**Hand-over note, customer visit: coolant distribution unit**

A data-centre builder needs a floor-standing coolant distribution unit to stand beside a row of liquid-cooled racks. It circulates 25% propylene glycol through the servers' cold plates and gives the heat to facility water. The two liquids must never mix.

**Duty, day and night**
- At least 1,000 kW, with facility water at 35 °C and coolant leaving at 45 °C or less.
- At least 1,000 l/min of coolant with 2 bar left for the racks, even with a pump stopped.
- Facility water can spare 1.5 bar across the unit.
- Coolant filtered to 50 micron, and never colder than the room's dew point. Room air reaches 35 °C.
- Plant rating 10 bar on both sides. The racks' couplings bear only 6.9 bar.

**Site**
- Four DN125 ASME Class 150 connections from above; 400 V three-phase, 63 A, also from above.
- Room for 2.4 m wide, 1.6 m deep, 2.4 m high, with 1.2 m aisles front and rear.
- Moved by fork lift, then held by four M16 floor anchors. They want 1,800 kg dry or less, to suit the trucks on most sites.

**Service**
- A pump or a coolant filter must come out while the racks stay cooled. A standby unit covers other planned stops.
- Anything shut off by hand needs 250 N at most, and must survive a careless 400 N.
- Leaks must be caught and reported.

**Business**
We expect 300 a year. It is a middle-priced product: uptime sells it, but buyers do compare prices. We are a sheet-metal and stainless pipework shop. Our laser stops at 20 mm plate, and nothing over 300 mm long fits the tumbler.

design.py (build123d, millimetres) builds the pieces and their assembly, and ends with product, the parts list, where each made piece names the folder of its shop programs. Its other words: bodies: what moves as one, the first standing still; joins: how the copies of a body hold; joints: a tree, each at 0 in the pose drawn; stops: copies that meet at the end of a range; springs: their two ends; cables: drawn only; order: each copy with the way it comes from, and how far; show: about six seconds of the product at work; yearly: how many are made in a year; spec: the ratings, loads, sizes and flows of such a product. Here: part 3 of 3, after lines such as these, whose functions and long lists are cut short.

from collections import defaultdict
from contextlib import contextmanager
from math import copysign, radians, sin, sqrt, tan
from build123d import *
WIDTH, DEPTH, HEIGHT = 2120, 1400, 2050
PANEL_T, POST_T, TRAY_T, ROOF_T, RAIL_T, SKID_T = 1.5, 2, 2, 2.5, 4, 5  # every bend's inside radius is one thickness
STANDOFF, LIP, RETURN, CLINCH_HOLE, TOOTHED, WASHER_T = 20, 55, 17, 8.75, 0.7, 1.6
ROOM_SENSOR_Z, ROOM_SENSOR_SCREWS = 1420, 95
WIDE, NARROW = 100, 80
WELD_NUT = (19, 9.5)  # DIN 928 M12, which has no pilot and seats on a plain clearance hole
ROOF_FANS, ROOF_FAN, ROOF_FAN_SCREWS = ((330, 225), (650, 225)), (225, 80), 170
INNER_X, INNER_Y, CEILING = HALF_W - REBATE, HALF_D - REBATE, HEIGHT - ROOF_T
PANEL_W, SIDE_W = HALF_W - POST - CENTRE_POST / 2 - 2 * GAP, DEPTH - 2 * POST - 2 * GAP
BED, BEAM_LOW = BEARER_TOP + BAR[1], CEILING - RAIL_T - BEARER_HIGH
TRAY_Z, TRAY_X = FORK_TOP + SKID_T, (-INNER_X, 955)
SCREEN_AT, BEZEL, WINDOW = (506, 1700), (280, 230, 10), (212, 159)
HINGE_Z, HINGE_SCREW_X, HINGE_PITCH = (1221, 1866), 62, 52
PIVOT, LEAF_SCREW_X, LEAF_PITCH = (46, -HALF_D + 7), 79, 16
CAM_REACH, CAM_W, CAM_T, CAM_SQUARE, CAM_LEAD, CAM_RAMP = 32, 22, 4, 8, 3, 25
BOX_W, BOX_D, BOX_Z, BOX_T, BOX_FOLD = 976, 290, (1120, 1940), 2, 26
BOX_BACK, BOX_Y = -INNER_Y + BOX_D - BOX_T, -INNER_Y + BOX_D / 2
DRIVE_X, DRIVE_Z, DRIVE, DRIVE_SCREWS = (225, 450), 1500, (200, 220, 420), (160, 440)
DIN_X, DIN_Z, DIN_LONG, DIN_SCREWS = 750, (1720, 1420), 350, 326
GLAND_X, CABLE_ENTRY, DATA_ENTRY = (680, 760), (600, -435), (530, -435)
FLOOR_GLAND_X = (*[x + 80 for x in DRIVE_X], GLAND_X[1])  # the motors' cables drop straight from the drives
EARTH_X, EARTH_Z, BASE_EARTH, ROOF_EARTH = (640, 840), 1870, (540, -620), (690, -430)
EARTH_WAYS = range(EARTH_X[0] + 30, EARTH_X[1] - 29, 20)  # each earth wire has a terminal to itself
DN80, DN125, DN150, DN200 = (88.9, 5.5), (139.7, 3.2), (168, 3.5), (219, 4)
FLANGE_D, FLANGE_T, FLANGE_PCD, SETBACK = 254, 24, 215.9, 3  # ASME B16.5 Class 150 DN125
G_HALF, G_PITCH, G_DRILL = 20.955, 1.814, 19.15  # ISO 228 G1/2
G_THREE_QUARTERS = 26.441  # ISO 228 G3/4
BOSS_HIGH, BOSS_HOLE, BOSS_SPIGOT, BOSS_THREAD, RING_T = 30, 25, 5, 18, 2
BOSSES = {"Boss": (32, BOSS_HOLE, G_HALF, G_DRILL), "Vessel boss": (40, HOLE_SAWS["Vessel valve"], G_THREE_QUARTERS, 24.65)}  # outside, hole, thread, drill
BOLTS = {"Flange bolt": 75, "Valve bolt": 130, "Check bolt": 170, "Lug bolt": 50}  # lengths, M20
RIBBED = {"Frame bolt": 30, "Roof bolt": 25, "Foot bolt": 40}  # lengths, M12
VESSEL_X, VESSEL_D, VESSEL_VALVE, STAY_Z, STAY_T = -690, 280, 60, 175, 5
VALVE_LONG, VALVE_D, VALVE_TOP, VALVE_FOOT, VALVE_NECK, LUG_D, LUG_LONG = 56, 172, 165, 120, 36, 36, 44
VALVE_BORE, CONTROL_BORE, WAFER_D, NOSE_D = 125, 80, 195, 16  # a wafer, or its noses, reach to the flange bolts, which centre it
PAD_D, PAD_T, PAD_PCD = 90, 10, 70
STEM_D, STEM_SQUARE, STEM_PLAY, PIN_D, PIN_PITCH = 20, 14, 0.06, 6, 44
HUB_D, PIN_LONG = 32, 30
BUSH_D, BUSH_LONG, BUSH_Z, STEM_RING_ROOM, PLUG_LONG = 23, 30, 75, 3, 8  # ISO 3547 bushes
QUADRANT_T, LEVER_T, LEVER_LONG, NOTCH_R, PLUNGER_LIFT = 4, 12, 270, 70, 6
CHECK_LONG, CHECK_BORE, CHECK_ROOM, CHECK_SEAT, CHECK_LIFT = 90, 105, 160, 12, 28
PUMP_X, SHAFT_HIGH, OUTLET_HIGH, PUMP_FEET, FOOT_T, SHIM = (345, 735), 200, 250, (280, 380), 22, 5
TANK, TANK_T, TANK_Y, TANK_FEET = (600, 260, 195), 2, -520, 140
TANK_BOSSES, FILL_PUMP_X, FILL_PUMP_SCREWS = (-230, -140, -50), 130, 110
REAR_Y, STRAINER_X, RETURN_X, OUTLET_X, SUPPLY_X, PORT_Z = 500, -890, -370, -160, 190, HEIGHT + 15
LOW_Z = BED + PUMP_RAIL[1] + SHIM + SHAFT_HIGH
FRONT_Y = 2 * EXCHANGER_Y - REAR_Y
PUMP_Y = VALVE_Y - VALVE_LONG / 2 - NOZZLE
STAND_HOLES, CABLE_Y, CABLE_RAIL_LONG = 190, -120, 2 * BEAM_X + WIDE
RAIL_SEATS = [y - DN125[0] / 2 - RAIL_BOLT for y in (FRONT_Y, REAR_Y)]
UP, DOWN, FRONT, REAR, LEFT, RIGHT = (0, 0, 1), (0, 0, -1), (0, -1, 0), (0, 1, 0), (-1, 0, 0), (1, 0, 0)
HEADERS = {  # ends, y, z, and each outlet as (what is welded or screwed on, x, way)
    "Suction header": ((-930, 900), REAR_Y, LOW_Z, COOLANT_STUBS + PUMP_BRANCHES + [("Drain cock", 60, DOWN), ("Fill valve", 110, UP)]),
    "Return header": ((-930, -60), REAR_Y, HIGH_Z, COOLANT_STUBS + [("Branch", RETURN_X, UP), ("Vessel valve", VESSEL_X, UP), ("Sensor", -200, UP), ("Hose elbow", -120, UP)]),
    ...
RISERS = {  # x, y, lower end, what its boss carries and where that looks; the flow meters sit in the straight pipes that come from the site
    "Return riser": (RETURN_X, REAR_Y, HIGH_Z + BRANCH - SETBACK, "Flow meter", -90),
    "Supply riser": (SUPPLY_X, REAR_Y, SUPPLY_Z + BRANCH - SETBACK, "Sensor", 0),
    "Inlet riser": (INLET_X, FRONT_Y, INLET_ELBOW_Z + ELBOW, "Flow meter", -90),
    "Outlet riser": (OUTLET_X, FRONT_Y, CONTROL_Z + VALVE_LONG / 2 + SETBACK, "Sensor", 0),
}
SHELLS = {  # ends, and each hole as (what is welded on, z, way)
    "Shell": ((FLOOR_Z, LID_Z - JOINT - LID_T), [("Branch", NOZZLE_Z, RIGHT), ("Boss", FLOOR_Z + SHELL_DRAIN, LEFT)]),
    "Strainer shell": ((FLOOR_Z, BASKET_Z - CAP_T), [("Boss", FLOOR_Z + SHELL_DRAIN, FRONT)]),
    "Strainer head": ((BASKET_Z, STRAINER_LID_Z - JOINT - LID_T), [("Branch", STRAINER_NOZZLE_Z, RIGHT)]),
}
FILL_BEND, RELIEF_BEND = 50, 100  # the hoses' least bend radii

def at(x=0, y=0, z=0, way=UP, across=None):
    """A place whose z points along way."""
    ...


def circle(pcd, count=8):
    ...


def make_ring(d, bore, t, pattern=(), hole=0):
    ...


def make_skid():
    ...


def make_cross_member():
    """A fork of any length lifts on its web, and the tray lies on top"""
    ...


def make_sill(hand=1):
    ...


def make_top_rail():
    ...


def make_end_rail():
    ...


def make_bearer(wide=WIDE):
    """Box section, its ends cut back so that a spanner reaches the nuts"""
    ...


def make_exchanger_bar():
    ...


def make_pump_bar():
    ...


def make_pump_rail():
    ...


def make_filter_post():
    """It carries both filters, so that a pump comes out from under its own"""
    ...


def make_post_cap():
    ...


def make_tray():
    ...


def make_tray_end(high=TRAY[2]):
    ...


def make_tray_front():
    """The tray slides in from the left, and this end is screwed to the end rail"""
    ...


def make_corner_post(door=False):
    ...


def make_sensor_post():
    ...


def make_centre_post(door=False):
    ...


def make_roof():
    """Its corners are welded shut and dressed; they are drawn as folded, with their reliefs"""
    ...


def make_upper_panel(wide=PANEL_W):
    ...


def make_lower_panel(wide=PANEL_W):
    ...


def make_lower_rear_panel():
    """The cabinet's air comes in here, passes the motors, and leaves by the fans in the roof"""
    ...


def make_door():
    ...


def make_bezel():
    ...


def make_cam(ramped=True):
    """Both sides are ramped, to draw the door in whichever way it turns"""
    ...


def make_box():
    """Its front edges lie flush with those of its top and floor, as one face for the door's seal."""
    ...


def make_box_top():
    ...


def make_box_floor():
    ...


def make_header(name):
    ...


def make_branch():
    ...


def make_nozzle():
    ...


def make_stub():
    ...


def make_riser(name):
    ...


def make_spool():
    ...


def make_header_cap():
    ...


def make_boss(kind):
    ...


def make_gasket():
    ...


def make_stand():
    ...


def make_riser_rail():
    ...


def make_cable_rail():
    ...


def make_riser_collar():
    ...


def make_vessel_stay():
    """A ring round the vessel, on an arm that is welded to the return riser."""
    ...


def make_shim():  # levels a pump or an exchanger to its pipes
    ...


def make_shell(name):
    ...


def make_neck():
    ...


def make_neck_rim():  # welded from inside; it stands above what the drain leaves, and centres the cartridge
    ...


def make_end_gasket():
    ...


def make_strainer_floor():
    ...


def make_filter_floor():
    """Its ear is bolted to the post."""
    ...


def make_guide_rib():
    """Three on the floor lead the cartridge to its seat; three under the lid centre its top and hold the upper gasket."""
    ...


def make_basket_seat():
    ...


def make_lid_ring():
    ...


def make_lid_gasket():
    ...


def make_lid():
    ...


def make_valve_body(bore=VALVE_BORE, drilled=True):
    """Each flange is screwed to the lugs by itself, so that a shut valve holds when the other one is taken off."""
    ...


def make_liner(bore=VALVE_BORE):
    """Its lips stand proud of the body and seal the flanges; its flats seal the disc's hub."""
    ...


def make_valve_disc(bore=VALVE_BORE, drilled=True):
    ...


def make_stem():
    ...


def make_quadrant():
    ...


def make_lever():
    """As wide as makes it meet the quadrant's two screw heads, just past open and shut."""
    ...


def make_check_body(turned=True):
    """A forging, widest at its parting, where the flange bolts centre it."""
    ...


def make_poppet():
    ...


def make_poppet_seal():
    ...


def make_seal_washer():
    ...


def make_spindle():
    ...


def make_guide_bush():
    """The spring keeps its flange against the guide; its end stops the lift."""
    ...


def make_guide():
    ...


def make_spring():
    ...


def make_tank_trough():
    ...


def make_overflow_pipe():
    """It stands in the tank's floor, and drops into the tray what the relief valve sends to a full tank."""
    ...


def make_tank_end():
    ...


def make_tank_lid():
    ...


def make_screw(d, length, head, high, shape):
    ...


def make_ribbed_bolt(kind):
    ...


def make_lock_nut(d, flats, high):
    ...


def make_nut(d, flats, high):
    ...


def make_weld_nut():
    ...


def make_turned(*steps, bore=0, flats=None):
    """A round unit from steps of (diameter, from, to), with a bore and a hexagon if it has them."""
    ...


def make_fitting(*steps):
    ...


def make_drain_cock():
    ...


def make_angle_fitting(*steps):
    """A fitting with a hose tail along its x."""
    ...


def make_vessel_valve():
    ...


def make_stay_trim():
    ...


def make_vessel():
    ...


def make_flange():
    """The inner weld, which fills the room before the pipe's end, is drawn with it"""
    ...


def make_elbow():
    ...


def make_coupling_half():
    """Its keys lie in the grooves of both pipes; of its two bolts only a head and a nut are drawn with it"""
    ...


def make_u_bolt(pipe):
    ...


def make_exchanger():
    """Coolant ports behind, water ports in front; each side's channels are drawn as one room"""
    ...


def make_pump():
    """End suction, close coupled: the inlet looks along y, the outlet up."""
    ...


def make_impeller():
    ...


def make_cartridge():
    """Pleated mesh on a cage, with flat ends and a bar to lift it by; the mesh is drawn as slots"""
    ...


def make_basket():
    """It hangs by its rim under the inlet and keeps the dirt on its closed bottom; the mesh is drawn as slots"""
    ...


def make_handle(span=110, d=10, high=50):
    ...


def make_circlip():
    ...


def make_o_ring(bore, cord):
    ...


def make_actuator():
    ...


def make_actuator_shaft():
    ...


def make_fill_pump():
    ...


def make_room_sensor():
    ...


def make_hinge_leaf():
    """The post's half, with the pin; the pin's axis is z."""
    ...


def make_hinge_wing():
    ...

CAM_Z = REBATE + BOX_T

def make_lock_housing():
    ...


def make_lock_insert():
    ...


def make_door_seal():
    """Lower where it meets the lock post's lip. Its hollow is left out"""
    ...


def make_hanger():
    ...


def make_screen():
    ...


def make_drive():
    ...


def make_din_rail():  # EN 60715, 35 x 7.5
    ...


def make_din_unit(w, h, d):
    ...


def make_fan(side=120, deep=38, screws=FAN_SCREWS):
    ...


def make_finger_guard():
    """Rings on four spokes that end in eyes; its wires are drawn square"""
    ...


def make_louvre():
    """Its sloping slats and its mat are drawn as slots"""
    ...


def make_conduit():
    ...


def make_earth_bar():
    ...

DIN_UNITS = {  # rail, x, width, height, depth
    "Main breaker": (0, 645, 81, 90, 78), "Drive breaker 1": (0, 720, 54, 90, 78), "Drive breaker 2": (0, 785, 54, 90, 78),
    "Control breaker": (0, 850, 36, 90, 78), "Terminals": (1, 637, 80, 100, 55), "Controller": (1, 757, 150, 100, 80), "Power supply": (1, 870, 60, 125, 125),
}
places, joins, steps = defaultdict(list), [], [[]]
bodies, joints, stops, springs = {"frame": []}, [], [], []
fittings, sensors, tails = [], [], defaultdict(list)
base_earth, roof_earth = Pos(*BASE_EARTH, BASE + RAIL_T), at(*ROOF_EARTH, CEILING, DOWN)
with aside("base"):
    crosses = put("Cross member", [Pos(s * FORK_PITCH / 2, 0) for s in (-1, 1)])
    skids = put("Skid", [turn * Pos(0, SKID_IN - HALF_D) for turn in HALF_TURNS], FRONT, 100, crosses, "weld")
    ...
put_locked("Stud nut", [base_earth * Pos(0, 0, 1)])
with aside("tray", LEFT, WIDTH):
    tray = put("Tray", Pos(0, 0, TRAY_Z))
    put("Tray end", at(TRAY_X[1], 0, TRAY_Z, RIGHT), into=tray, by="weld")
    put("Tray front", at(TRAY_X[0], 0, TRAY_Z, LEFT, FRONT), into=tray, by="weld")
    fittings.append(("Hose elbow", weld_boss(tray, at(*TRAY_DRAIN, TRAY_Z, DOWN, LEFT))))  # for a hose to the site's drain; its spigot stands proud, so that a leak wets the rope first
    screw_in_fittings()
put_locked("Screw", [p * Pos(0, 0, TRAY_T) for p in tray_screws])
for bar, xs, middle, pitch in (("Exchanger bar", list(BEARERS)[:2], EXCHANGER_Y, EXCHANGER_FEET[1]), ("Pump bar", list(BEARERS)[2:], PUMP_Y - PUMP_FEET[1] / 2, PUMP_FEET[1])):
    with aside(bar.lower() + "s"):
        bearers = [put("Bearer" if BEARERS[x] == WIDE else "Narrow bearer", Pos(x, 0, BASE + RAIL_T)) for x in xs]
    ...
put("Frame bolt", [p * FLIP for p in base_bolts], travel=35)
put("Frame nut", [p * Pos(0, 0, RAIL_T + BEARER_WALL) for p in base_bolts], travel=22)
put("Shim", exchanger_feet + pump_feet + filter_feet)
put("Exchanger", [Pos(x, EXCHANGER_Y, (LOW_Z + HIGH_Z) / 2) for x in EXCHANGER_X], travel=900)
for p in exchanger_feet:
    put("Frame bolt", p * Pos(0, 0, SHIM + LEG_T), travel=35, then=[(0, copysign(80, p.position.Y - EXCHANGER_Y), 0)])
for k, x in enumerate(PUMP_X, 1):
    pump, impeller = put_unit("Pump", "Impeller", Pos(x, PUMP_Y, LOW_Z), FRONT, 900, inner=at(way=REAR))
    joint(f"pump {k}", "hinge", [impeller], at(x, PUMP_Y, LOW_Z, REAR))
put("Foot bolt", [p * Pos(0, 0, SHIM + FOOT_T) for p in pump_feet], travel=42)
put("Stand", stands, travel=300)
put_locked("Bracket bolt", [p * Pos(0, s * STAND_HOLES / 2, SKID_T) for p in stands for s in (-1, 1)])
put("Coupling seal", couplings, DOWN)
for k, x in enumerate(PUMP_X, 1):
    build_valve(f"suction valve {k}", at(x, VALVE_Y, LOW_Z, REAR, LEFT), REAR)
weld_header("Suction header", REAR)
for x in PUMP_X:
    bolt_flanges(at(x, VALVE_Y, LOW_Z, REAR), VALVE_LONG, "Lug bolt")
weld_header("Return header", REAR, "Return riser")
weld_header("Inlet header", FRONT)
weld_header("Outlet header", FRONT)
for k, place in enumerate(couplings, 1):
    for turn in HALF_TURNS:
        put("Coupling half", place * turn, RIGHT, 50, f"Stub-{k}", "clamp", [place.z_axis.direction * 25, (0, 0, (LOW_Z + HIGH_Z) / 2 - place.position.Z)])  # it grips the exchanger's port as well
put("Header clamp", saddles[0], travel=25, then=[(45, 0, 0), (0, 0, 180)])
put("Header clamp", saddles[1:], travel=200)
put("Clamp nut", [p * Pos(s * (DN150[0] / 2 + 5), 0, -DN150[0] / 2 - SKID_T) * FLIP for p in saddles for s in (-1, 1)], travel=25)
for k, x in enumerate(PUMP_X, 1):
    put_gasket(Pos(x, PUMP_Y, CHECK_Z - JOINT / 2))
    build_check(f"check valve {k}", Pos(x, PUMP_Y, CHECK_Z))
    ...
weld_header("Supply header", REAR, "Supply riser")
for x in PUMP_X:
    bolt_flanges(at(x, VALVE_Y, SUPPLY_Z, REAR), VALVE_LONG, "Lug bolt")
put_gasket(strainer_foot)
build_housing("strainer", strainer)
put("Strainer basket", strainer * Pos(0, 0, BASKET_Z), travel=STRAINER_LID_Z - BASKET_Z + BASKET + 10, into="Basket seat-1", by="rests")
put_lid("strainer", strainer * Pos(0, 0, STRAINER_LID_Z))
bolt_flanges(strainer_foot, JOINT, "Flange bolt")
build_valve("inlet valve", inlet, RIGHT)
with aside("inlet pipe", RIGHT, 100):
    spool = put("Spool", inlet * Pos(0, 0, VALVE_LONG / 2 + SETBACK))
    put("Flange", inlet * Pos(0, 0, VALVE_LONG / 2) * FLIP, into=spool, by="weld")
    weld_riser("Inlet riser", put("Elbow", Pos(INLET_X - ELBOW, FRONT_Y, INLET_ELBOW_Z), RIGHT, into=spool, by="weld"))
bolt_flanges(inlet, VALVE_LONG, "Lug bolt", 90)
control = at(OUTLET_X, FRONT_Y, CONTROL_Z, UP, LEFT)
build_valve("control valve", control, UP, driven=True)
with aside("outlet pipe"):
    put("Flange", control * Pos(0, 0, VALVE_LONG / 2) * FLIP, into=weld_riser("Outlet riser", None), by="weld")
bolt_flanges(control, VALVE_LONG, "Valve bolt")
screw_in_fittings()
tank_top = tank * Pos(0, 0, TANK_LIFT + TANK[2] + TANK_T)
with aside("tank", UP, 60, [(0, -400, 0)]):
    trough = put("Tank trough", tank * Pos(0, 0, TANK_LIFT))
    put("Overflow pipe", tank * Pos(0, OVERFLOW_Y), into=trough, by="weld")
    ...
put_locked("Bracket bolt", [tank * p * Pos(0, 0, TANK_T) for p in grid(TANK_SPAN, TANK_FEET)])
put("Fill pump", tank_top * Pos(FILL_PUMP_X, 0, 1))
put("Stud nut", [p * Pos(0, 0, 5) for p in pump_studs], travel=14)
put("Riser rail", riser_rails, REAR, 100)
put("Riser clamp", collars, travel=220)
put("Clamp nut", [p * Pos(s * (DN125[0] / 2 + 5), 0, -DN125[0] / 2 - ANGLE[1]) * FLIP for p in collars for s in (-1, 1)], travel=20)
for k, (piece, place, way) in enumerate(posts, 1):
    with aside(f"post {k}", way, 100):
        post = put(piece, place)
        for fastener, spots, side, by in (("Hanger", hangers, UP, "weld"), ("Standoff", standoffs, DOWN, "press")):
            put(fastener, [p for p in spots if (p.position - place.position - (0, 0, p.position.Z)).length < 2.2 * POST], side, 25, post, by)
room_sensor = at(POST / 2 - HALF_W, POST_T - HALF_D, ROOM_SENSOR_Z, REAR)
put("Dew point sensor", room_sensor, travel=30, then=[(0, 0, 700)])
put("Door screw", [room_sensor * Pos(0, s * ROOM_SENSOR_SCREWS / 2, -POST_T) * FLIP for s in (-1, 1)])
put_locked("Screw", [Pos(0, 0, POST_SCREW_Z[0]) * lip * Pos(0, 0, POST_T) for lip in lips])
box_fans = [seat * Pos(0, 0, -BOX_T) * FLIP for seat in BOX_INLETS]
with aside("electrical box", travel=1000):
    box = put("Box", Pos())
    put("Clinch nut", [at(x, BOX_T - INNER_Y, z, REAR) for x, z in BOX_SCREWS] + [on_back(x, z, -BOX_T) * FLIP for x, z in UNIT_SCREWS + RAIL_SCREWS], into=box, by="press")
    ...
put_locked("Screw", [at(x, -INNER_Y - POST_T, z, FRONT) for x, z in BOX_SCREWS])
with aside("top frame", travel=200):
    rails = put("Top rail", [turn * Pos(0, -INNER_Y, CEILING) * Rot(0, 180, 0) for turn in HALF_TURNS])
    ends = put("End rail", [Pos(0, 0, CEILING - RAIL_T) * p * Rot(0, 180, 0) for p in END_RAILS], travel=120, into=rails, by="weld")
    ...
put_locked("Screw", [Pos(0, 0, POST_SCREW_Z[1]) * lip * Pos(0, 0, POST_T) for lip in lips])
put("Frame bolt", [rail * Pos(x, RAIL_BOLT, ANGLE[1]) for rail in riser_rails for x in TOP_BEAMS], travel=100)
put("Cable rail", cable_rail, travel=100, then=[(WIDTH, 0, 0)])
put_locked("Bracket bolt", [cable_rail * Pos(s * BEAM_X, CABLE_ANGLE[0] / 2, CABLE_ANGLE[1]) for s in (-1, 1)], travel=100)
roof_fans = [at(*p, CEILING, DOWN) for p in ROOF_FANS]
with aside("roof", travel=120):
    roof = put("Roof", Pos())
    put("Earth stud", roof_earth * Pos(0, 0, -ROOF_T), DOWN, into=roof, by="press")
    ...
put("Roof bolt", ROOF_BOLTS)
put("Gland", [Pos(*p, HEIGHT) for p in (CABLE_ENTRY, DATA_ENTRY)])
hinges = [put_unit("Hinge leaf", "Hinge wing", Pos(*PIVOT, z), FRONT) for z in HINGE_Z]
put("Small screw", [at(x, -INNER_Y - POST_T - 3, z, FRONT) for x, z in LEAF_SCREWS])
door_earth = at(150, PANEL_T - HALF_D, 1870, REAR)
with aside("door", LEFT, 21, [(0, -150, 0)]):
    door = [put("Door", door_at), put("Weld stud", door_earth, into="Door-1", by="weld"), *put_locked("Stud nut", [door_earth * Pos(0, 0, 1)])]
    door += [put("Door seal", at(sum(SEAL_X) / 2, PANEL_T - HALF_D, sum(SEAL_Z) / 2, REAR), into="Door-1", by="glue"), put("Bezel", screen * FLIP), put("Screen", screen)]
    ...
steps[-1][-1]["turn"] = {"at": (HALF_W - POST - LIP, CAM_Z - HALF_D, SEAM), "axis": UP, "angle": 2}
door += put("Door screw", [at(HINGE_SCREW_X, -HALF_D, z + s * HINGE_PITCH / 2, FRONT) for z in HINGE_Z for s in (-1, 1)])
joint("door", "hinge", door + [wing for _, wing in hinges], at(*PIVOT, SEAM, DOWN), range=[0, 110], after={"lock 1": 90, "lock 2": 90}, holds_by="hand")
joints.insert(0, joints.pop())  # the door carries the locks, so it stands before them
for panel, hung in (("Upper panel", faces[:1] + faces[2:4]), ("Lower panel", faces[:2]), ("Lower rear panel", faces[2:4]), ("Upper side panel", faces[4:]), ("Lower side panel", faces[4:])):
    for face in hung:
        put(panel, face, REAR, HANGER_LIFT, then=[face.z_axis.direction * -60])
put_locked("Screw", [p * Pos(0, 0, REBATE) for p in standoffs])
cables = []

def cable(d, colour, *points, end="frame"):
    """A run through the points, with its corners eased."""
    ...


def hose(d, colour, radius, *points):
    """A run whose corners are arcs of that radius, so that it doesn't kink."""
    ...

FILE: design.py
def terminal(device, side, along=0):
    """On the upper (1) or lower (-1) face of a unit on the rails."""
    row, x, _, high, _ = DIN_UNITS[device]
    return Vector(x + along, BOX_BACK - 30, DIN_Z[row] + side * high / 2)


def wire(d, colour, start, end, level):
    cable(d, colour, start, (start.X, start.Y, level), (end.X, end.Y, level), end)

earths = [Vector(x, BOX_BACK - 18, EARTH_Z) for x in EARTH_WAYS]
drive_tops = [Vector(x, BOX_BACK - 60, DRIVE_Z + DRIVE[2] / 2) for x in DRIVE_X]
for k, colour in enumerate(("brown", "black", "grey", "green")):  # the site's supply comes straight down its conduit
    x, y, pole = CABLE_ENTRY[0] + 4 * (-1) ** k, CABLE_ENTRY[1] + 4 * (-1) ** (k // 2), 17 * (k - 1)
    feed = [(x, y, HEIGHT + 28), (x, y, EARTH_Z - 10)]
    if colour == "green":
        cable(7, colour, *feed, earths[2] - (0, 30, 0), earths[2])
        break
    top = terminal("Main breaker", 1, 1.5 * pole)
    cable(7, colour, *feed, top + (0, 0, 50), top)
    for n, (breaker, drive) in enumerate(zip(("Drive breaker 1", "Drive breaker 2"), drive_tops)):
        wire(5, colour, terminal("Main breaker", -1, 1.5 * pole), terminal(breaker, -1, pole), DIN_Z[0] - 75 - 6 * k - 20 * n)
        wire(5, colour, terminal(breaker, 1, pole), drive + (pole, -30 * n, 0), DIN_Z[0] + 70 + 6 * k + 20 * n)
    if k < 2:
        wire(3, colour, terminal("Drive breaker 2", -1, pole), terminal("Control breaker", -1, pole + 8), DIN_Z[0] - 65 - 5 * k)
        start, end = terminal("Control breaker", 1, pole + 8), terminal("Power supply", 1, pole + 8)
        cable(3, colour, start, start + (0, 0, 25), start + (0, -70, 25), end + (0, -70, 40), end + (0, -70, 0))
        wire(3, ("red", "blue")[k], terminal("Power supply", -1, pole), terminal("Terminals", -1, pole), DIN_Z[1] - 110 - 5 * k)
        wire(3, ("red", "blue")[k], terminal("Terminals", -1, 35 + pole), terminal("Controller", -1, pole), DIN_Z[1] - 80 - 5 * k)
wire(8, "grey", terminal("Terminals", 1, 30), terminal("Controller", 1, -40), DIN_Z[1] + 90)
# The site's data cable is drawn from the roof inward, as its supply is
cable(5, "blue", (*DATA_ENTRY, HEIGHT + 28), (*DATA_ENTRY, 1880), (580, -500, 1850), (580, -500, 1590), terminal("Controller", 1, 40) + (0, -20, 70), terminal("Controller", 1, 40))
cable(3, "green", earths[7], earths[7] + (0, -20, 0), earths[7] + (130, -20, -40), terminal("Power supply", 1, 25) + (45, 0, 40), terminal("Power supply", 1, 25))
door_loop = [(260, -580, 1880), (250, -600, 1750), (160, -610, 1750), (150, -630, 1870)]  # slack by the hinge, which the opening door takes up
cable(4, "green", earths[3], earths[3] + (0, -100, 0), *door_loop, (door_earth * Pos(0, 0, 12)).position, end="door")
roof_lug, base_lug = [(stud * Pos(0, 0, 12)).position for stud in (roof_earth, base_earth)]
cable(4, "green", earths[4], (GLAND_X[1], BOX_Y + 7, EARTH_Z), (GLAND_X[1], BOX_Y + 7, 2020), roof_lug - (0, 0, 15), roof_lug)
cable(5, "green", earths[5], (GLAND_X[1], BOX_Y - 6, EARTH_Z - 30), (GLAND_X[1], BOX_Y - 6, 1040), base_lug + (0, 0, 900), base_lug)
cable(7, "grey", terminal("Controller", 1), (757, -500, 1560), (570, -630, 1560), (570, -630, 1780), (140, -635, 1780), (160, -670, 1700), (SCREEN_AT[0] - 115, -675, 1700), end="door")
for k, (top, pump_x) in enumerate(zip(drive_tops, PUMP_X)):
    foot = top - (0, 0, DRIVE[2])
    cable(5, "green", earths[k], earths[k] + (0, -60, 0), top + (60, 0, 140), top + (60, 0, 0))
    wire(5, "grey", terminal("Controller", -1, 30 + 10 * k), foot + (60, 30, 0), 1260 - 8 * k)
    cable(19, "black", (FLOOR_GLAND_X[k], BOX_Y, foot.Z), (FLOOR_GLAND_X[k], BOX_Y, 950), (pump_x, PUMP_Y - 300, 750), (pump_x, PUMP_Y - 300, LOW_Z + 215))

# Each sensor, fan and drive of the field has a cable of several cores to the terminals
actuator_plug = control * Pos(0, VALVE_TOP + 90, 0) * at(-65, way=LEFT)
fan_plugs = [fan * at(0, ROOF_FAN[0] / 2, 60, REAR) for fan in roof_fans]
between_fans = sum(x for x, _ in ROOF_FANS) / 2
for k, plug in enumerate(sensors + [actuator_plug, room_sensor * Pos(0, 0, 26)] + fan_plugs):
    out, shift = (plug * Pos(0, 0, 40)).position, 4.2 * Vector(k % 3 - 1, k // 3 % 3 - 1, k % 3)
    lane, gland_x = RAIL_SEATS[0] - 60 if out.Y < FRONT_Y - 80 else CABLE_Y + 5, GLAND_X[k // 8]
    x, end = max(-780, min(780, out.X)), terminal("Terminals", 1, 3.5 * k - 36)
    under, over = BEAM_LOW - 22, BEAM_LOW + 14
    run = [(x, out.Y, BEAM_LOW - 90), (x, lane, BEAM_LOW - 90), (-40, lane, under), (80, lane, under)] if x < 0 else [(between_fans, out.Y, over), (between_fans, lane, over)]
    trunk = run + [(gland_x - 30, BOX_Y, over) if lane < FRONT_Y else (gland_x - 30, lane, run[-1][2]), (gland_x, BOX_Y, over), (gland_x, BOX_Y, 1580)]
    cable(4, "grey", plug.position, out, *[shift + p for p in trunk], end + (0, 0, 50), end)
for k, fan in enumerate(box_fans):
    start, end = (fan * Pos(60, 0, 20)).position, terminal("Terminals", -1, 30 + 5 * k)
    cable(4, "grey", start, start + (0, 30 + 6 * k, 0), (start.X, start.Y + 30 + 6 * k, 1165), (end.X, end.Y, 1165 + 6 * k), end)
fill_pump = tank_top * Pos(FILL_PUMP_X, 0, 51)
level_plug, dip_tail = [(tank_top * Pos(x, 0, BOSS_HIGH + RING_T + 35)).position for x in TANK_BOSSES[1:]]
leak_rope = [(x, y, TRAY_Z + TRAY_T + 2.5) for x, y in ((900, -520), (-930, -520), (-930, 520), (940, 520), (940, -520))]
for k, start in enumerate(([level_plug, level_plug + (0, 0, 40)], [(fill_pump * Pos(70, 0)).position, (fill_pump * Pos(110, 0)).position], leak_rope)):
    end, lane = terminal("Terminals", -1, 5 * k - 35), Vector(GLAND_X[1] + 5 * (k - 1), BOX_Y, 0)
    last = Vector(start[-1])
    cable(5, "yellow" if k == 2 else "grey", *start, (last.X, last.Y, 1060), lane + (0, 0, 1060), lane + (0, 0, 1230), end - (0, 0, 100), end)
suction, outlet = [(fill_pump * Pos(x, 0, 38)).position for x in (-70, -45)]
hose(14, "clear", FILL_BEND, dip_tail, *[(p.X, p.Y, dip_tail.Z + 90) for p in (dip_tail, suction)], suction)
fill_valve = Vector(110, REAR_Y, LOW_Z + DN150[0] / 2 + BOSS_HIGH + RING_T + 65)
hose(14, "clear", FILL_BEND, outlet, outlet + (0, 0, 130), (110, TANK_Y, 690), fill_valve + (0, 0, 80), fill_valve)
(relief,), (bypass,), (_, bypass_tail, tank_tail) = tails["Relief valve"], tails["Bypass valve"], tails["Hose elbow"]
drop_y = relief.Y + RELIEF_BEND + 10
hose(22, "black", RELIEF_BEND, relief, (relief.X, drop_y, relief.Z), (relief.X, drop_y, 620), (75, drop_y, 620), (75, TANK_Y, 620), tank_tail + (0, 0, 150), tank_tail)
cable(24, "black", bypass, bypass - (60, 0, 0), bypass_tail + (60, 0, 0), bypass_tail)  # rated for 40 bar


def copies(piece, shape):
    return [place * shape for place in places[piece]]


if __name__ == "__main__":
    assembly = Compound(children=[
        *copies("Skid", make_skid()),  # Skid
        *copies("Cross member", make_cross_member()),  # Cross member
        *copies("Front sill", make_sill()),  # Front sill
        *copies("Rear sill", make_sill(-1)),  # Rear sill
        *copies("End rail", make_end_rail()),  # End rail
        *copies("Top rail", make_top_rail()),  # Top rail
        *copies("Bearer", make_bearer()),  # Bearer
        *copies("Narrow bearer", make_bearer(NARROW)),  # Narrow bearer
        *copies("Exchanger bar", make_exchanger_bar()),  # Exchanger bar
        *copies("Pump bar", make_pump_bar()),  # Pump bar
        *copies("Pump rail", make_pump_rail()),  # Pump rail
        *copies("Filter post", make_filter_post()),  # Filter post
        *copies("Post cap", make_post_cap()),  # Post cap
        *copies("Tray", make_tray()),  # Tray
        *copies("Tray end", make_tray_end()),  # Tray end
        *copies("Tray front", make_tray_front()),  # Tray front
        *copies("Corner post", make_corner_post()),  # Corner post
        *copies("Lock post", make_corner_post(door=True)),  # Lock post
        *copies("Hinge post", make_centre_post(door=True)),  # Hinge post
        *copies("Centre post", make_centre_post()),  # Centre post
        *copies("Roof", make_roof()),  # Roof
        *copies("Sensor post", make_sensor_post()),  # Sensor post
        *copies("Upper panel", make_upper_panel()),  # Upper panel
        *copies("Lower panel", make_lower_panel()),  # Lower panel
        *copies("Upper side panel", make_upper_panel(SIDE_W)),  # Upper side panel
        *copies("Lower side panel", make_lower_panel(SIDE_W)),  # Lower side panel
        *copies("Lower rear panel", make_lower_rear_panel()),  # Lower rear panel
        *copies("Door", make_door()),  # Door
        *copies("Bezel", make_bezel()),  # Bezel
        *copies("Cam", make_cam()),  # Cam
        *copies("Box", make_box()),  # Box
        *copies("Box top", make_box_top()),  # Box top
        *copies("Box floor", make_box_floor()),  # Box floor

        *copies("Suction header", make_header("Suction header")),  # Suction header
        *copies("Return header", make_header("Return header")),  # Return header
        *copies("Supply header", make_header("Supply header")),  # Supply header
        *copies("Inlet header", make_header("Inlet header")),  # Inlet header
        *copies("Outlet header", make_header("Outlet header")),  # Outlet header
        *copies("Return riser", make_riser("Return riser")),  # Return riser
        *copies("Supply riser", make_riser("Supply riser")),  # Supply riser
        *copies("Inlet riser", make_riser("Inlet riser")),  # Inlet riser
        *copies("Outlet riser", make_riser("Outlet riser")),  # Outlet riser
        *copies("Branch", make_branch()),  # Branch
        *copies("Stub", make_stub()),  # Stub
        *copies("Spool", make_spool()),  # Spool
        *copies("Header cap", make_header_cap()),  # Header cap
        *copies("Boss", make_boss("Boss")),  # Boss
        *copies("Vessel boss", make_boss("Vessel boss")),  # Vessel boss
        *copies("Gasket", make_gasket()),  # Gasket
        *copies("Stand", make_stand()),  # Stand
        *copies("Riser rail", make_riser_rail()),  # Riser rail
        *copies("Cable rail", make_cable_rail()),  # Cable rail

        *copies("Riser collar", make_riser_collar()),  # Riser collar
        *copies("Vessel stay", make_vessel_stay()),  # Vessel stay
        *copies("Shim", make_shim()),  # Shim
        *copies("Shell", make_shell("Shell")),  # Shell
        *copies("Strainer shell", make_shell("Strainer shell")),  # Strainer shell
        *copies("Strainer head", make_shell("Strainer head")),  # Strainer head
        *copies("Neck", make_neck()),  # Neck
        *copies("Neck rim", make_neck_rim()),  # Neck rim
        *copies("Nozzle", make_nozzle()),  # Nozzle
        *copies("Filter floor", make_filter_floor()),  # Filter floor
        *copies("Strainer floor", make_strainer_floor()),  # Strainer floor
        *copies("Guide rib", make_guide_rib()),  # Guide rib
        *copies("Basket seat", make_basket_seat()),  # Basket seat
        *copies("Lid ring", make_lid_ring()),  # Lid ring
        *copies("Lid gasket", make_lid_gasket()),  # Lid gasket
        *copies("End gasket", make_end_gasket()),  # End gasket
        *copies("Lid", make_lid()),  # Lid
        *copies("Valve body", make_valve_body()),  # Valve body
        *copies("Liner", make_liner()),  # Liner
        *copies("Valve disc", make_valve_disc()),  # Valve disc
        *copies("Control body", make_valve_body(CONTROL_BORE)),  # Control body
        *copies("Control liner", make_liner(CONTROL_BORE)),  # Control liner
        *copies("Control disc", make_valve_disc(CONTROL_BORE)),  # Control disc
        *copies("Stem", make_stem()),  # Stem
        *copies("Quadrant", make_quadrant()),  # Quadrant
        *copies("Lever", make_lever()),  # Lever
        *copies("Check body", make_check_body()),  # Check body
        *copies("Poppet", make_poppet()),  # Poppet
        *copies("Poppet seal", make_poppet_seal()),  # Poppet seal
        *copies("Seal washer", make_seal_washer()),  # Seal washer
        *copies("Spindle", make_spindle()),  # Spindle
        *copies("Guide", make_guide()),  # Guide
        *copies("Guide bush", make_guide_bush()),  # Guide bush
        *copies("Spring", make_spring()),  # Spring
        *copies("Tank trough", make_tank_trough()),  # Tank trough
        *copies("Tank end", make_tank_end()),  # Tank end
        *copies("Tank lid", make_tank_lid()),  # Tank lid
        *copies("Overflow pipe", make_overflow_pipe()),  # Overflow pipe
        *copies("Exchanger", make_exchanger()),  # Exchanger
        *copies("Pump", make_pump()),  # Pump
        *copies("Impeller", make_impeller()),  # Impeller
        *copies("Flange", make_flange()),  # Flange
        *copies("Elbow", make_elbow()),  # Elbow
        *copies("Coupling half", make_coupling_half()),  # Coupling half
        *copies("Coupling seal", make_turned((104, -12.5, 12.5), bore=DN80[0] - 2)),  # Coupling seal
        *copies("Header clamp", make_u_bolt(DN150)),  # Header clamp
        *copies("Riser clamp", make_u_bolt(DN125)),  # Riser clamp
        *copies("Filter cartridge", make_cartridge()),  # Filter cartridge
        *copies("Strainer basket", make_basket()),  # Strainer basket
        *copies("Lid handle", make_handle()),  # Lid handle
        *copies("Stem bush", make_ring(BUSH_D, STEM_D, BUSH_LONG)),  # Stem bush
        *copies("Stem ring", make_o_ring(19.5, 2)),  # Stem ring
        *copies("Stem plug", make_turned((BUSH_D + 0.1, 0, PLUG_LONG))),  # Stem plug
        *copies("Circlip", make_circlip()),  # Circlip
        *copies("Actuator", make_actuator()),  # Actuator
        *copies("Actuator shaft", make_actuator_shaft()),  # Actuator shaft
        *copies("Plunger sleeve", make_turned((12, -LEVER_T, 0), (12, 0, 18), bore=6.1, flats=(14, 0, 6))),  # Plunger sleeve
        *copies("Plunger", make_turned((6, -LEVER_T - 1 - QUADRANT_T, 18), (14, 18, 26), (25, 26, 36))),  # Plunger
        *copies("Expansion vessel", make_vessel()),  # Expansion vessel
        *copies("Relief valve", make_angle_fitting((24, 36, 85), (30, 85, 100))),  # Relief valve
        *copies("Bypass valve", make_angle_fitting((34, 36, 90), (40, 90, 110))),  # Bypass valve
        *copies("Hose elbow", make_angle_fitting()),  # Hose elbow
        *copies("Vessel valve", make_vessel_valve()),  # Vessel valve
        *copies("Stay trim", make_stay_trim()),  # Stay trim
        *copies("Air vent", make_fitting((46, 10, 70), (10, 70, 82))),  # Air vent
        *copies("Drain cock", make_drain_cock()),  # Drain cock
        *copies("Fill valve", make_fitting((24, 10, 45), (10, 45, 65))),  # Fill valve
        *copies("Sensor", make_fitting((6, -70, 0), (22, 10, 40), (12, 40, 48))),  # Sensor
        *copies("Conductivity probe", make_fitting((12, -70, 0), (26, 10, 40), (12, 40, 48))),  # Conductivity probe
        *copies("Flow meter", make_fitting((12, -60, 0), (20, 10, 30), (70, 30, 80))),  # Flow meter
        *copies("Filler cap", make_fitting((44, 10, 35))),  # Filler cap
        *copies("Level switch", make_fitting((8, -215, 0), (17, -205, -180), (17, -145, -120), (17, -85, -60), (20, 10, 35))),  # Level switch
        *copies("Dip tube", make_fitting((10, -215, 0), (10, 10, 35))),  # Dip tube
        *copies("Fill pump", make_fill_pump()),  # Fill pump
        *copies("Dew point sensor", make_room_sensor()),  # Dew point sensor
        *copies("Screen", make_screen()),  # Screen
        *copies("Drive", make_drive()),  # Drive
        *copies("DIN rail", make_din_rail()),  # DIN rail
        *copies("Main breaker", make_din_unit(*DIN_UNITS["Main breaker"][2:])),  # Main breaker
        *copies("Drive breaker", make_din_unit(*DIN_UNITS["Drive breaker 1"][2:])),  # Drive breaker
        *copies("Control breaker", make_din_unit(*DIN_UNITS["Control breaker"][2:])),  # Control breaker
        *copies("Power supply", make_din_unit(*DIN_UNITS["Power supply"][2:])),  # Power supply
        *copies("Controller", make_din_unit(*DIN_UNITS["Controller"][2:])),  # Controller
        *copies("Terminals", make_din_unit(*DIN_UNITS["Terminals"][2:])),  # Terminals
        *copies("Fan", make_fan()),  # Fan
        *copies("Roof fan", make_fan(*ROOF_FAN, ROOF_FAN_SCREWS)),  # Roof fan
        *copies("Finger guard", make_finger_guard()),  # Finger guard
        *copies("Filter louvre", make_louvre()),  # Filter louvre
        *copies("Conduit", make_conduit()),  # Conduit
        *copies("Earth bar", make_earth_bar()),  # Earth bar
        *copies("Gland", make_turned((32, -12, 0), (34, 8, 28), bore=20, flats=(36, 0, 8))),  # Gland
        *copies("Gland nut", make_nut(32, 38, 6)),  # Gland nut
        *copies("Hinge leaf", make_hinge_leaf()),  # Hinge leaf
        *copies("Hinge wing", make_hinge_wing()),  # Hinge wing
        *copies("Lock housing", make_lock_housing()),  # Lock housing
        *copies("Lock insert", make_lock_insert()),  # Lock insert
        *copies("Lock nut", make_nut(22, 27, 5)),  # Lock nut
        *copies("Door seal", make_door_seal()),  # Door seal
        *copies("Frame bolt", make_ribbed_bolt("Frame bolt")),  # Frame bolt
        *copies("Foot bolt", make_ribbed_bolt("Foot bolt")),  # Foot bolt
        *copies("Roof bolt", make_ribbed_bolt("Roof bolt")),  # Roof bolt
        *copies("Frame nut", make_lock_nut(12, 18, 10.8)),  # Frame nut
        *copies("Weld nut", make_weld_nut()),  # Weld nut
        *copies("Lid bolt", make_screw(12, 40, 18, 7.5, "hex")),  # Lid bolt
        *copies("Bracket bolt", make_screw(6, 12, 10, 4, "hex")),  # Bracket bolt
        *copies("Flange bolt", make_screw(20, BOLTS["Flange bolt"], 30, 12.5, "hex")),  # Flange bolt
        *copies("Valve bolt", make_screw(20, BOLTS["Valve bolt"], 30, 12.5, "hex")),  # Valve bolt
        *copies("Check bolt", make_screw(20, BOLTS["Check bolt"], 30, 12.5, "hex")),  # Check bolt
        *copies("Lug bolt", make_screw(20, BOLTS["Lug bolt"], 30, 12.5, "hex")),  # Lug bolt
        *copies("Flange nut", make_nut(20, 30, 18)),  # Flange nut
        *copies("Clamp nut", make_lock_nut(10, 16, 8.4)),  # Clamp nut
        *copies("Pad screw", make_screw(8, 25, 13, 8, "cap")),  # Pad screw
        *copies("Pad nut", make_lock_nut(8, 13, 6.8)),  # Pad nut
        *copies("Disc pin", make_turned((PIN_D, 0, PIN_LONG))),  # Disc pin
        *copies("Sealing ring", make_ring(28.6, 21.5, RING_T)),  # Sealing ring
        *copies("Vessel ring", make_ring(35, 27, RING_T)),  # Vessel ring
        *copies("Toothed washer", make_ring(11, 6.4, TOOTHED)),  # Toothed washer
        *copies("Lever washer", make_ring(24, 6.4, WASHER_T)),  # Lever washer
        *copies("Cam washer", make_ring(18, 6.4, WASHER_T)),  # Cam washer
        *copies("Screw", make_screw(6, 12, 10.5, 3.3, "button")),  # Screw
        *copies("Lever screw", make_screw(6, 12, 10.5, 3.3, "button")),  # Lever screw
        *copies("Poppet screw", make_screw(6, 12, 10.5, 3.3, "button")),  # Poppet screw
        *copies("Small screw", make_screw(5, 10, 9.5, 2.75, "button")),  # Small screw
        *copies("Door screw", make_screw(4, 8, 7.6, 2.2, "button")),  # Door screw
        *copies("Fan screw", make_screw(4.8, 13, 9.1, 4, "button")),  # Fan screw
        *copies("Standoff", make_ring(CLINCH_HOLE, 6, STANDOFF)),  # Standoff
        *copies("Hanger", make_hanger()),  # Hanger
        *copies("Clinch nut", make_turned((CLINCH_HOLE, -0.9, 0), (11, 0, 4), bore=6)),  # Clinch nut
        *copies("Hinge nut", make_turned((6.4, -0.9, 0), (8.7, 0, 2), bore=5)),  # Hinge nut
        *copies("Earth stud", make_turned((6, 0, 16))),  # Earth stud
        *copies("Weld stud", make_turned((6, 0, 16), (14, 0, 1))),  # Weld stud
        *copies("Stud nut", make_lock_nut(6, 10, 5.2)),  # Stud nut
    ])


def made(material, finish, *pieces):
    return {piece: {"folder": piece.lower().replace(" ", "_"), "material": material, "finish": finish} for piece in pieces}


def unit(sold_as, finish, material, grams, *threads, **more):
    return {"bought": sold_as, "finish": finish, "material": material, "grams": grams, "threads": threads, **more}


def thread(male, d, pitch, z0, z1, x=0, y=0):
    return {"male": male, "d": d, "pitch": pitch, "from": (x, y, z0), "to": (x, y, z1)}


BLACK, STAINLESS, WETTED = "#1c1c1e paint", "stainless steel", "stainless steel 316"
G_MALE = thread(True, G_HALF, G_PITCH, 0, -14)
PUMP = "close-coupled centrifugal pump 316, DN125, 1250 l/min at 3.8 bar, motor 400 V 15 kW with thermistor"
ACTUATOR = "quarter-turn worm gear actuator F07, 24 V 30 W, 100 Nm, with positioner and limit stops"
PLUNGER, HINGE, LOCK = "sprung indexing plunger M12, pin 6, stroke 6", "concealed cabinet hinge 110 degrees", "quarter-turn lock 22 mm with detents and 90 degree stops"


def u_threads(pipe):
    r = pipe[0] / 2 + 5
    return [thread(True, 10, 1.5, 20 - r, -r - 15, s * r) for s in (-1, 1)]


pieces = {
    **made("mild steel S235", "#0e0e0f paint", "Skid", "Cross member", "Front sill", "Rear sill", "End rail", "Top rail", "Bearer", "Narrow bearer",
           "Exchanger bar", "Pump bar", "Pump rail", "Filter post", "Post cap", "Stand", "Riser rail", "Cable rail"),
    **made("steel DC01", BLACK, "Corner post", "Lock post", "Centre post", "Hinge post", "Roof", "Sensor post", "Upper panel", "Lower panel", "Upper side panel",
           "Lower side panel", "Lower rear panel", "Door"),
    **made("steel DC01", "light grey paint", "Box", "Box top", "Box floor"),
    **made("aluminium 6061-T6", "aluminium", "Bezel"),
    **made("stainless steel 304", STAINLESS, "Tray", "Tray end", "Tray front", "Shim", "Cam", "Quadrant", "Lever", "Spring", "Tank trough", "Tank end", "Tank lid", "Overflow pipe"),
    **made(WETTED, STAINLESS, *HEADERS, *RISERS, "Branch", "Stub", "Spool", "Header cap", *BOSSES, "Riser collar", "Vessel stay",
           *SHELLS, "Neck", "Neck rim", "Nozzle", "Filter floor", "Strainer floor", "Guide rib", "Basket seat", "Lid ring", "Lid",
           "Valve body", "Valve disc", "Control body", "Control disc", "Check body", "Poppet", "Seal washer", "Spindle", "Guide"),
    **made("PTFE", "white plastic", "Guide bush"),
    **made("stainless steel 420", STAINLESS, "Stem"),
    **made("rubber EPDM", "black rubber", "Gasket", "Lid gasket", "End gasket", "Liner", "Control liner", "Poppet seal"),
    "Exchanger": unit("brazed plate heat exchanger 316 and copper, 130 plates, 400 kW, DN80 grooved, Cv 45", "copper", WETTED, 110000),
    "Pump": unit(PUMP, "#27496d paint", WETTED, 135000), "Impeller": unit(PUMP, STAINLESS, WETTED, 4000),
    "Flange": unit("slip-on flange ASME B16.5 Class 150 DN125 316L, bored 141.7 for 139.7 pipe", STAINLESS, WETTED, 6400),
    "Elbow": unit("butt-weld elbow EN 10253-4 type 2D 139.7 x 3.2 316L", STAINLESS, WETTED, 2300),
    "Coupling half": unit("grooved pipe clamp DN80 flexible, with its two M12 bolts", "orange paint", "ductile iron", 700),
    "Coupling seal": unit("EPDM seal for grooved clamp DN80", "black rubber", "rubber EPDM", 70),
    "Header clamp": unit("U-bolt M10 DN150 A2", STAINLESS, "stainless steel 304", 300, *u_threads(DN150)),
    "Riser clamp": unit("U-bolt M10 DN125 A2", STAINLESS, "stainless steel 304", 260, *u_threads(DN125)),
    "Filter cartridge": unit("pleated filter cartridge 316 mesh 50 micron 168 x 450, flat ends, Cv 180", STAINLESS, WETTED, 2300),
    "Strainer basket": unit("strainer basket 316 mesh 270 micron 168 x 270, with rim and bail, Cv 250", STAINLESS, WETTED, 1500),
    "Lid handle": unit("weld-on bow handle 110 x 50, 316", STAINLESS, WETTED, 120),
    "Stem bush": unit("wrapped plain bush ISO 3547 20 x 23 x 30, 316 lined with PTFE", "dark grey plastic", "PTFE", 22),
    "Stem ring": {"bought": "ORING 19.5x2", "material": "rubber EPDM"},
    "Stem plug": unit("press-in sealing plug 23 x 8, 316", STAINLESS, WETTED, 12),
    "Circlip": unit("bore circlip 164 x 2.5, stainless", STAINLESS, WETTED, 55, flexible=True),
    "Actuator": unit(ACTUATOR, "orange paint", "aluminium A380", 3500, *[thread(False, 8, 1.25, 0, 16, p.position.X, p.position.Y) for p in circle(PAD_PCD, 4)]),
    "Actuator shaft": unit(ACTUATOR, "steel", "steel C45", 600),
    "Plunger sleeve": unit(PLUNGER, STAINLESS, "stainless steel 303", 25, thread(True, 12, 1.75, 0, -LEVER_T)),
    "Plunger": unit(PLUNGER, "black plastic", "stainless steel 303", 20),
    "Expansion vessel": unit("expansion vessel 24 l 10 bar, stainless, EPDM bladder, G3/4", "red paint", "stainless steel 304", 4500, thread(True, G_THREE_QUARTERS, G_PITCH, 0, -16)),
    "Relief valve": unit("relief valve 6 bar G1/2 316 with hose tail 16", STAINLESS, WETTED, 350, G_MALE),  # under the 6.9 bar of the racks' couplings
    "Bypass valve": unit("overflow valve G1/2 316, opens at a difference of 3.5 bar, with hose tail 16", STAINLESS, WETTED, 500, G_MALE),  # keeps a pump flowing when the racks are shut
    "Hose elbow": unit("swivel elbow G1/2 316 with hose tail 16", STAINLESS, WETTED, 110, G_MALE),
    "Vessel valve": unit("capped service valve G3/4 316 with drain", STAINLESS, WETTED, 380, thread(True, G_THREE_QUARTERS, G_PITCH, 0, -16),
                         thread(False, G_THREE_QUARTERS, G_PITCH, VESSEL_VALVE, VESSEL_VALVE - BOSS_THREAD)),
    "Stay trim": unit("EPDM edge trim for 5 mm plate", "black rubber", "rubber EPDM", 65),
    "Sealing ring": unit("bonded sealing ring G1/2, 316 with EPDM lip", STAINLESS, WETTED, 4),
    "Vessel ring": unit("bonded sealing ring G3/4, 316 with EPDM lip", STAINLESS, WETTED, 6),
    "Air vent": unit("automatic air vent G1/2 316", STAINLESS, WETTED, 300, G_MALE),
    "Drain cock": unit("drain cock G1/2 316 with cap", STAINLESS, WETTED, 200, G_MALE),
    "Fill valve": unit("non-return valve G1/2 316 with hose tail 10", STAINLESS, WETTED, 120, G_MALE),
    "Sensor": unit("pressure and temperature sensor G1/2, 16 bar, 24 V 0.5 W", STAINLESS, WETTED, 120, G_MALE),
    "Conductivity probe": unit("conductivity sensor G1/2, 24 V 1 W", STAINLESS, WETTED, 160, G_MALE),
    "Flow meter": unit("insertion magnetic flow sensor G1/2 with aligning union, 24 V 3 W", "blue plastic", WETTED, 600, G_MALE),
    "Filler cap": unit("breather and filler cap G1/2", "black plastic", "PP", 25, G_MALE),
    "Level switch": unit("three-point float level sensor G1/2, 24 V", STAINLESS, WETTED, 150, G_MALE),
    "Dip tube": unit("suction tube G1/2 316 with hose tail 10", STAINLESS, WETTED, 110, G_MALE),
    "Fill pump": unit("diaphragm make-up pump 4 l/min at 4 bar, with a switch that stops it at 1.5 bar, 24 V 40 W", "black plastic", "PP", 900),
    "Dew point sensor": unit("dew point sensor with M4 inserts, 24 V 0.5 W", "white plastic", "PC V0", 70, *[thread(False, 4, 0.7, 0, 8, 0, s * ROOM_SENSOR_SCREWS / 2) for s in (-1, 1)]),
    "Screen": unit("touch screen display 10.4 inch, 24 V 12 W", "#10162e plastic", "glass", 1400),
    "Drive": unit("variable frequency drive 400 V 15 kW IP20, rated to 50 C", "dark grey plastic", "PC-ABS V0", 9500),
    "DIN rail": unit("DIN rail EN 60715 35 x 7.5", "zinc steel", "galvanised steel DX51D", 125),
    "Main breaker": unit("circuit breaker and main switch 3-pole 400 V 63 A, DIN clip", "white plastic", "PA6 V0", 600),
    "Drive breaker": unit("circuit breaker 3-pole 400 V 40 A, DIN clip", "white plastic", "PA6 V0", 380),
    "Control breaker": unit("circuit breaker 2-pole 400 V 4 A, DIN clip", "white plastic", "PA6 V0", 250),
    "Power supply": unit("power supply 400 V to 24 V 20 A, DIN clip", "aluminium", "aluminium 5052-H32", 900),
    "Controller": unit("programmable controller 24 V 8 W, RS485 and Ethernet, DIN clip", "dark grey plastic", "PC-ABS V0", 500),
    "Terminals": unit("sensor terminal blocks, 20 x 4 ways, with 24 V fuses, DIN clip", "grey plastic", "PA6 V0", 400),
    "Fan": unit("fan 120 x 38 24 V 12 W 150 CFM 150 Pa", "black plastic", "PBT-GF30 V0", 330),
    "Roof fan": unit("fan 225 x 80 24 V 60 W 600 CFM 250 Pa", "black plastic", "PBT-GF30 V0", 1900),
    "Finger guard": unit("wire finger guard 225, gaps of 6, eyes 170 apart", BLACK, "mild steel S235", 140),
    "Filter louvre": unit("filter louvre IP54 with mat, for a 120 fan", "light grey plastic", "PC-ABS V0", 110),
    "Conduit": unit("steel conduit M32 with coupler", "zinc steel", "mild steel S235", 260, thread(True, 32, 1.5, 0, -12), thread(False, 32, 1.5, CEILING - BOX_Z[1], CEILING - BOX_Z[1] - 14)),
    "Earth bar": unit("earth bar with eight screw terminals, 16 mm2", "brass", "brass C360", 330),
    "Gland": unit("cable gland M32, with the insert for its cables", "grey plastic", "PA6 V0", 30, thread(True, 32, 1.5, 0, -12)),
    "Gland nut": unit("lock nut M32 x 1.5", "grey plastic", "PA6 V0", 6, thread(False, 32, 1.5, 0, 6)),
    "Hinge leaf": unit(HINGE, "zinc steel", "mild steel S235", 50),

    "Hinge wing": unit(HINGE, "zinc steel", "mild steel S235", 55, *[{"male": False, "d": 4, "pitch": 0.7, "from": (HINGE_SCREW_X - PIVOT[0], -5.5, s * HINGE_PITCH / 2),
                                                                      "to": (HINGE_SCREW_X - PIVOT[0], -0.5, s * HINGE_PITCH / 2)} for s in (-1, 1)]),
    "Lock housing": unit(LOCK, "chrome", "zinc", 45, thread(True, 22, 1.5, 0, CAM_Z - 0.5)),
    "Lock insert": unit(LOCK, "chrome", "zinc", 25, thread(False, 6, 1, CAM_Z + CAM_T - 0.3, CAM_Z + CAM_T - 14)),
    "Lock nut": unit("lock nut M22 x 1.5", "zinc steel", "mild steel S235", 10, thread(False, 22, 1.5, 0, 5)),
    "Door seal": unit("self-adhesive gasket frame, hollow EPDM section 20 x 22.5", "black rubber", "rubber EPDM", 450),
    "Hanger": unit("projection weld pin 9 with head 13", BLACK, "cold-heading steel C10C", 8),
    **{bolt: unit(f"ribbed self-locking flange bolt M12x{length}", "blackened steel" if bolt == "Roof bolt" else "zinc steel", "bolt steel 23MnB4", 25 + length,
                  thread(True, 12, 1.75, 0, -length)) for bolt, length in RIBBED.items()},

    "Toothed washer": unit("toothed lock washer DIN 6798 A 6.4 A2", "blackened steel", "stainless steel 304", 0.4),
    "Weld stud": unit("projection weld screw M6x15 A2", STAINLESS, "stainless steel 304", 5, thread(True, 6, 1, 1, 16)),
    "Weld nut": unit("square weld nut DIN 928 M12", BLACK, "mild steel S235", 18, thread(False, 12, 1.75, 0, WELD_NUT[1])),
    "Cam washer": unit("large washer ISO 7093 6.4 x 18 A2", STAINLESS, "stainless steel 304", 3),
    "Lever washer": unit("large washer 6.4 x 24 A2", STAINLESS, "stainless steel 304", 5),
    **{piece: {"bought": size} for piece, size in {
        "Frame nut": "ISO7040 M12", "Bracket bolt": "ISO4017 M6x12", "Small screw": "ISO7380 M5x10", "Fan screw": "TAPPING 4.8x13",
        "Standoff": "STANDOFF M6x20", "Clinch nut": "CLINCH M6", "Hinge nut": "CLINCH M5", "Earth stud": "STUD M6x16", "Stud nut": "ISO7040 M6"}.items()},
    **{piece: {"bought": size, "material": "stainless steel 304", "finish": STAINLESS} for piece, size in {
        **{bolt: f"ISO4017 M20x{length}" for bolt, length in BOLTS.items()}, "Flange nut": "ISO4032 M20", "Lid bolt": "ISO4017 M12x40",
        "Clamp nut": "ISO7040 M10", "Pad screw": "ISO4762 M8x25", "Pad nut": "ISO7040 M8", "Lever screw": "ISO7380 M6x12"}.items()},
    "Poppet screw": {"bought": "ISO7380 M6x12", "material": WETTED, "finish": STAINLESS},  # with a locking patch
    "Disc pin": unit("grooved pin ISO 8740 6x30 A4", STAINLESS, WETTED, 7),  # its three ridges, 6.3 across, are left out
    "Screw": {"bought": "ISO7380 M6x12", "finish": "blackened steel"},
    "Door screw": {"bought": "ISO7380 M4x8", "finish": "blackened steel"},
}

ISOLATING = [f"{kind} valve {k}" for kind in ("suction", "supply") for k in (1, 2)]
PORTS = {riser: (x, y, PORT_Z - 15) for riser, (x, y, *_) in RISERS.items()}

product = {
    "name": "Floor-standing coolant distribution unit",
    "yearly": 300,
    "pieces": pieces,
    "bodies": bodies, "joins": joins, "joints": joints, "stops": stops, "springs": springs, "cables": cables, "order": steps[0],
    "show": [
        {"light": True, "seconds": 0.5},
        {"move": {"pump 1": 1440, "pump 2": 1440, "check valve 1": CHECK_LIFT, "check valve 2": CHECK_LIFT, "control valve": 60}, "seconds": 1.5, "steady": True},
        {"move": {"lock 1": 90, "lock 2": 90}, "seconds": 0.7},
        {"move": {"door": 100}, "seconds": 1.5},
        {"move": {"door": 0}, "seconds": 1.2},
        {"move": {"lock 1": 0, "lock 2": 0}, "seconds": 0.6},
    ],
    "spec": {
        "size": [WIDTH, DEPTH, HEIGHT], "grams": 1866000, "volts": 400, "watts": 18500,
        "mates": [["Flange-3", f"PCD {FLANGE_PCD}"], ["Box-1", "fan 120 seat"], ["Boss-1", "G1/2"]],
        "air": {"in": REAR, "watts": 2000, "rise": 10},  # the loss of motors and drives; it leaves by the roof
        "loop": {"of": "PG25", "lpm": 1250, "bar": 10, "outside_bar": 2.5},
        "loads": [{"in": "Shell-1", "bar": 10}, {"in": "Suction header-1", "bar": 10}, {"joint": ISOLATING[0], "newtons": 400}],
        "flows": [  # bore is the narrowest one of the many gaps side by side in a cartridge or check valve
            {"of": "PG25", "bar": 10, "lpm": 1250, "in": PORTS["Return riser"], "out": PORTS["Supply riser"], "bore": 20,
             "open": {"check valve 1": CHECK_LIFT, "check valve 2": CHECK_LIFT}, "shut": {valve: -90 for valve in ISOLATING}},
            {"of": "water", "bar": 10, "lpm": 1250, "in": PORTS["Inlet riser"], "out": PORTS["Outlet riser"], "bore": 20,
             "open": {"control valve": 90}, "shut": {"control valve": 0}},
        ],
    },
}
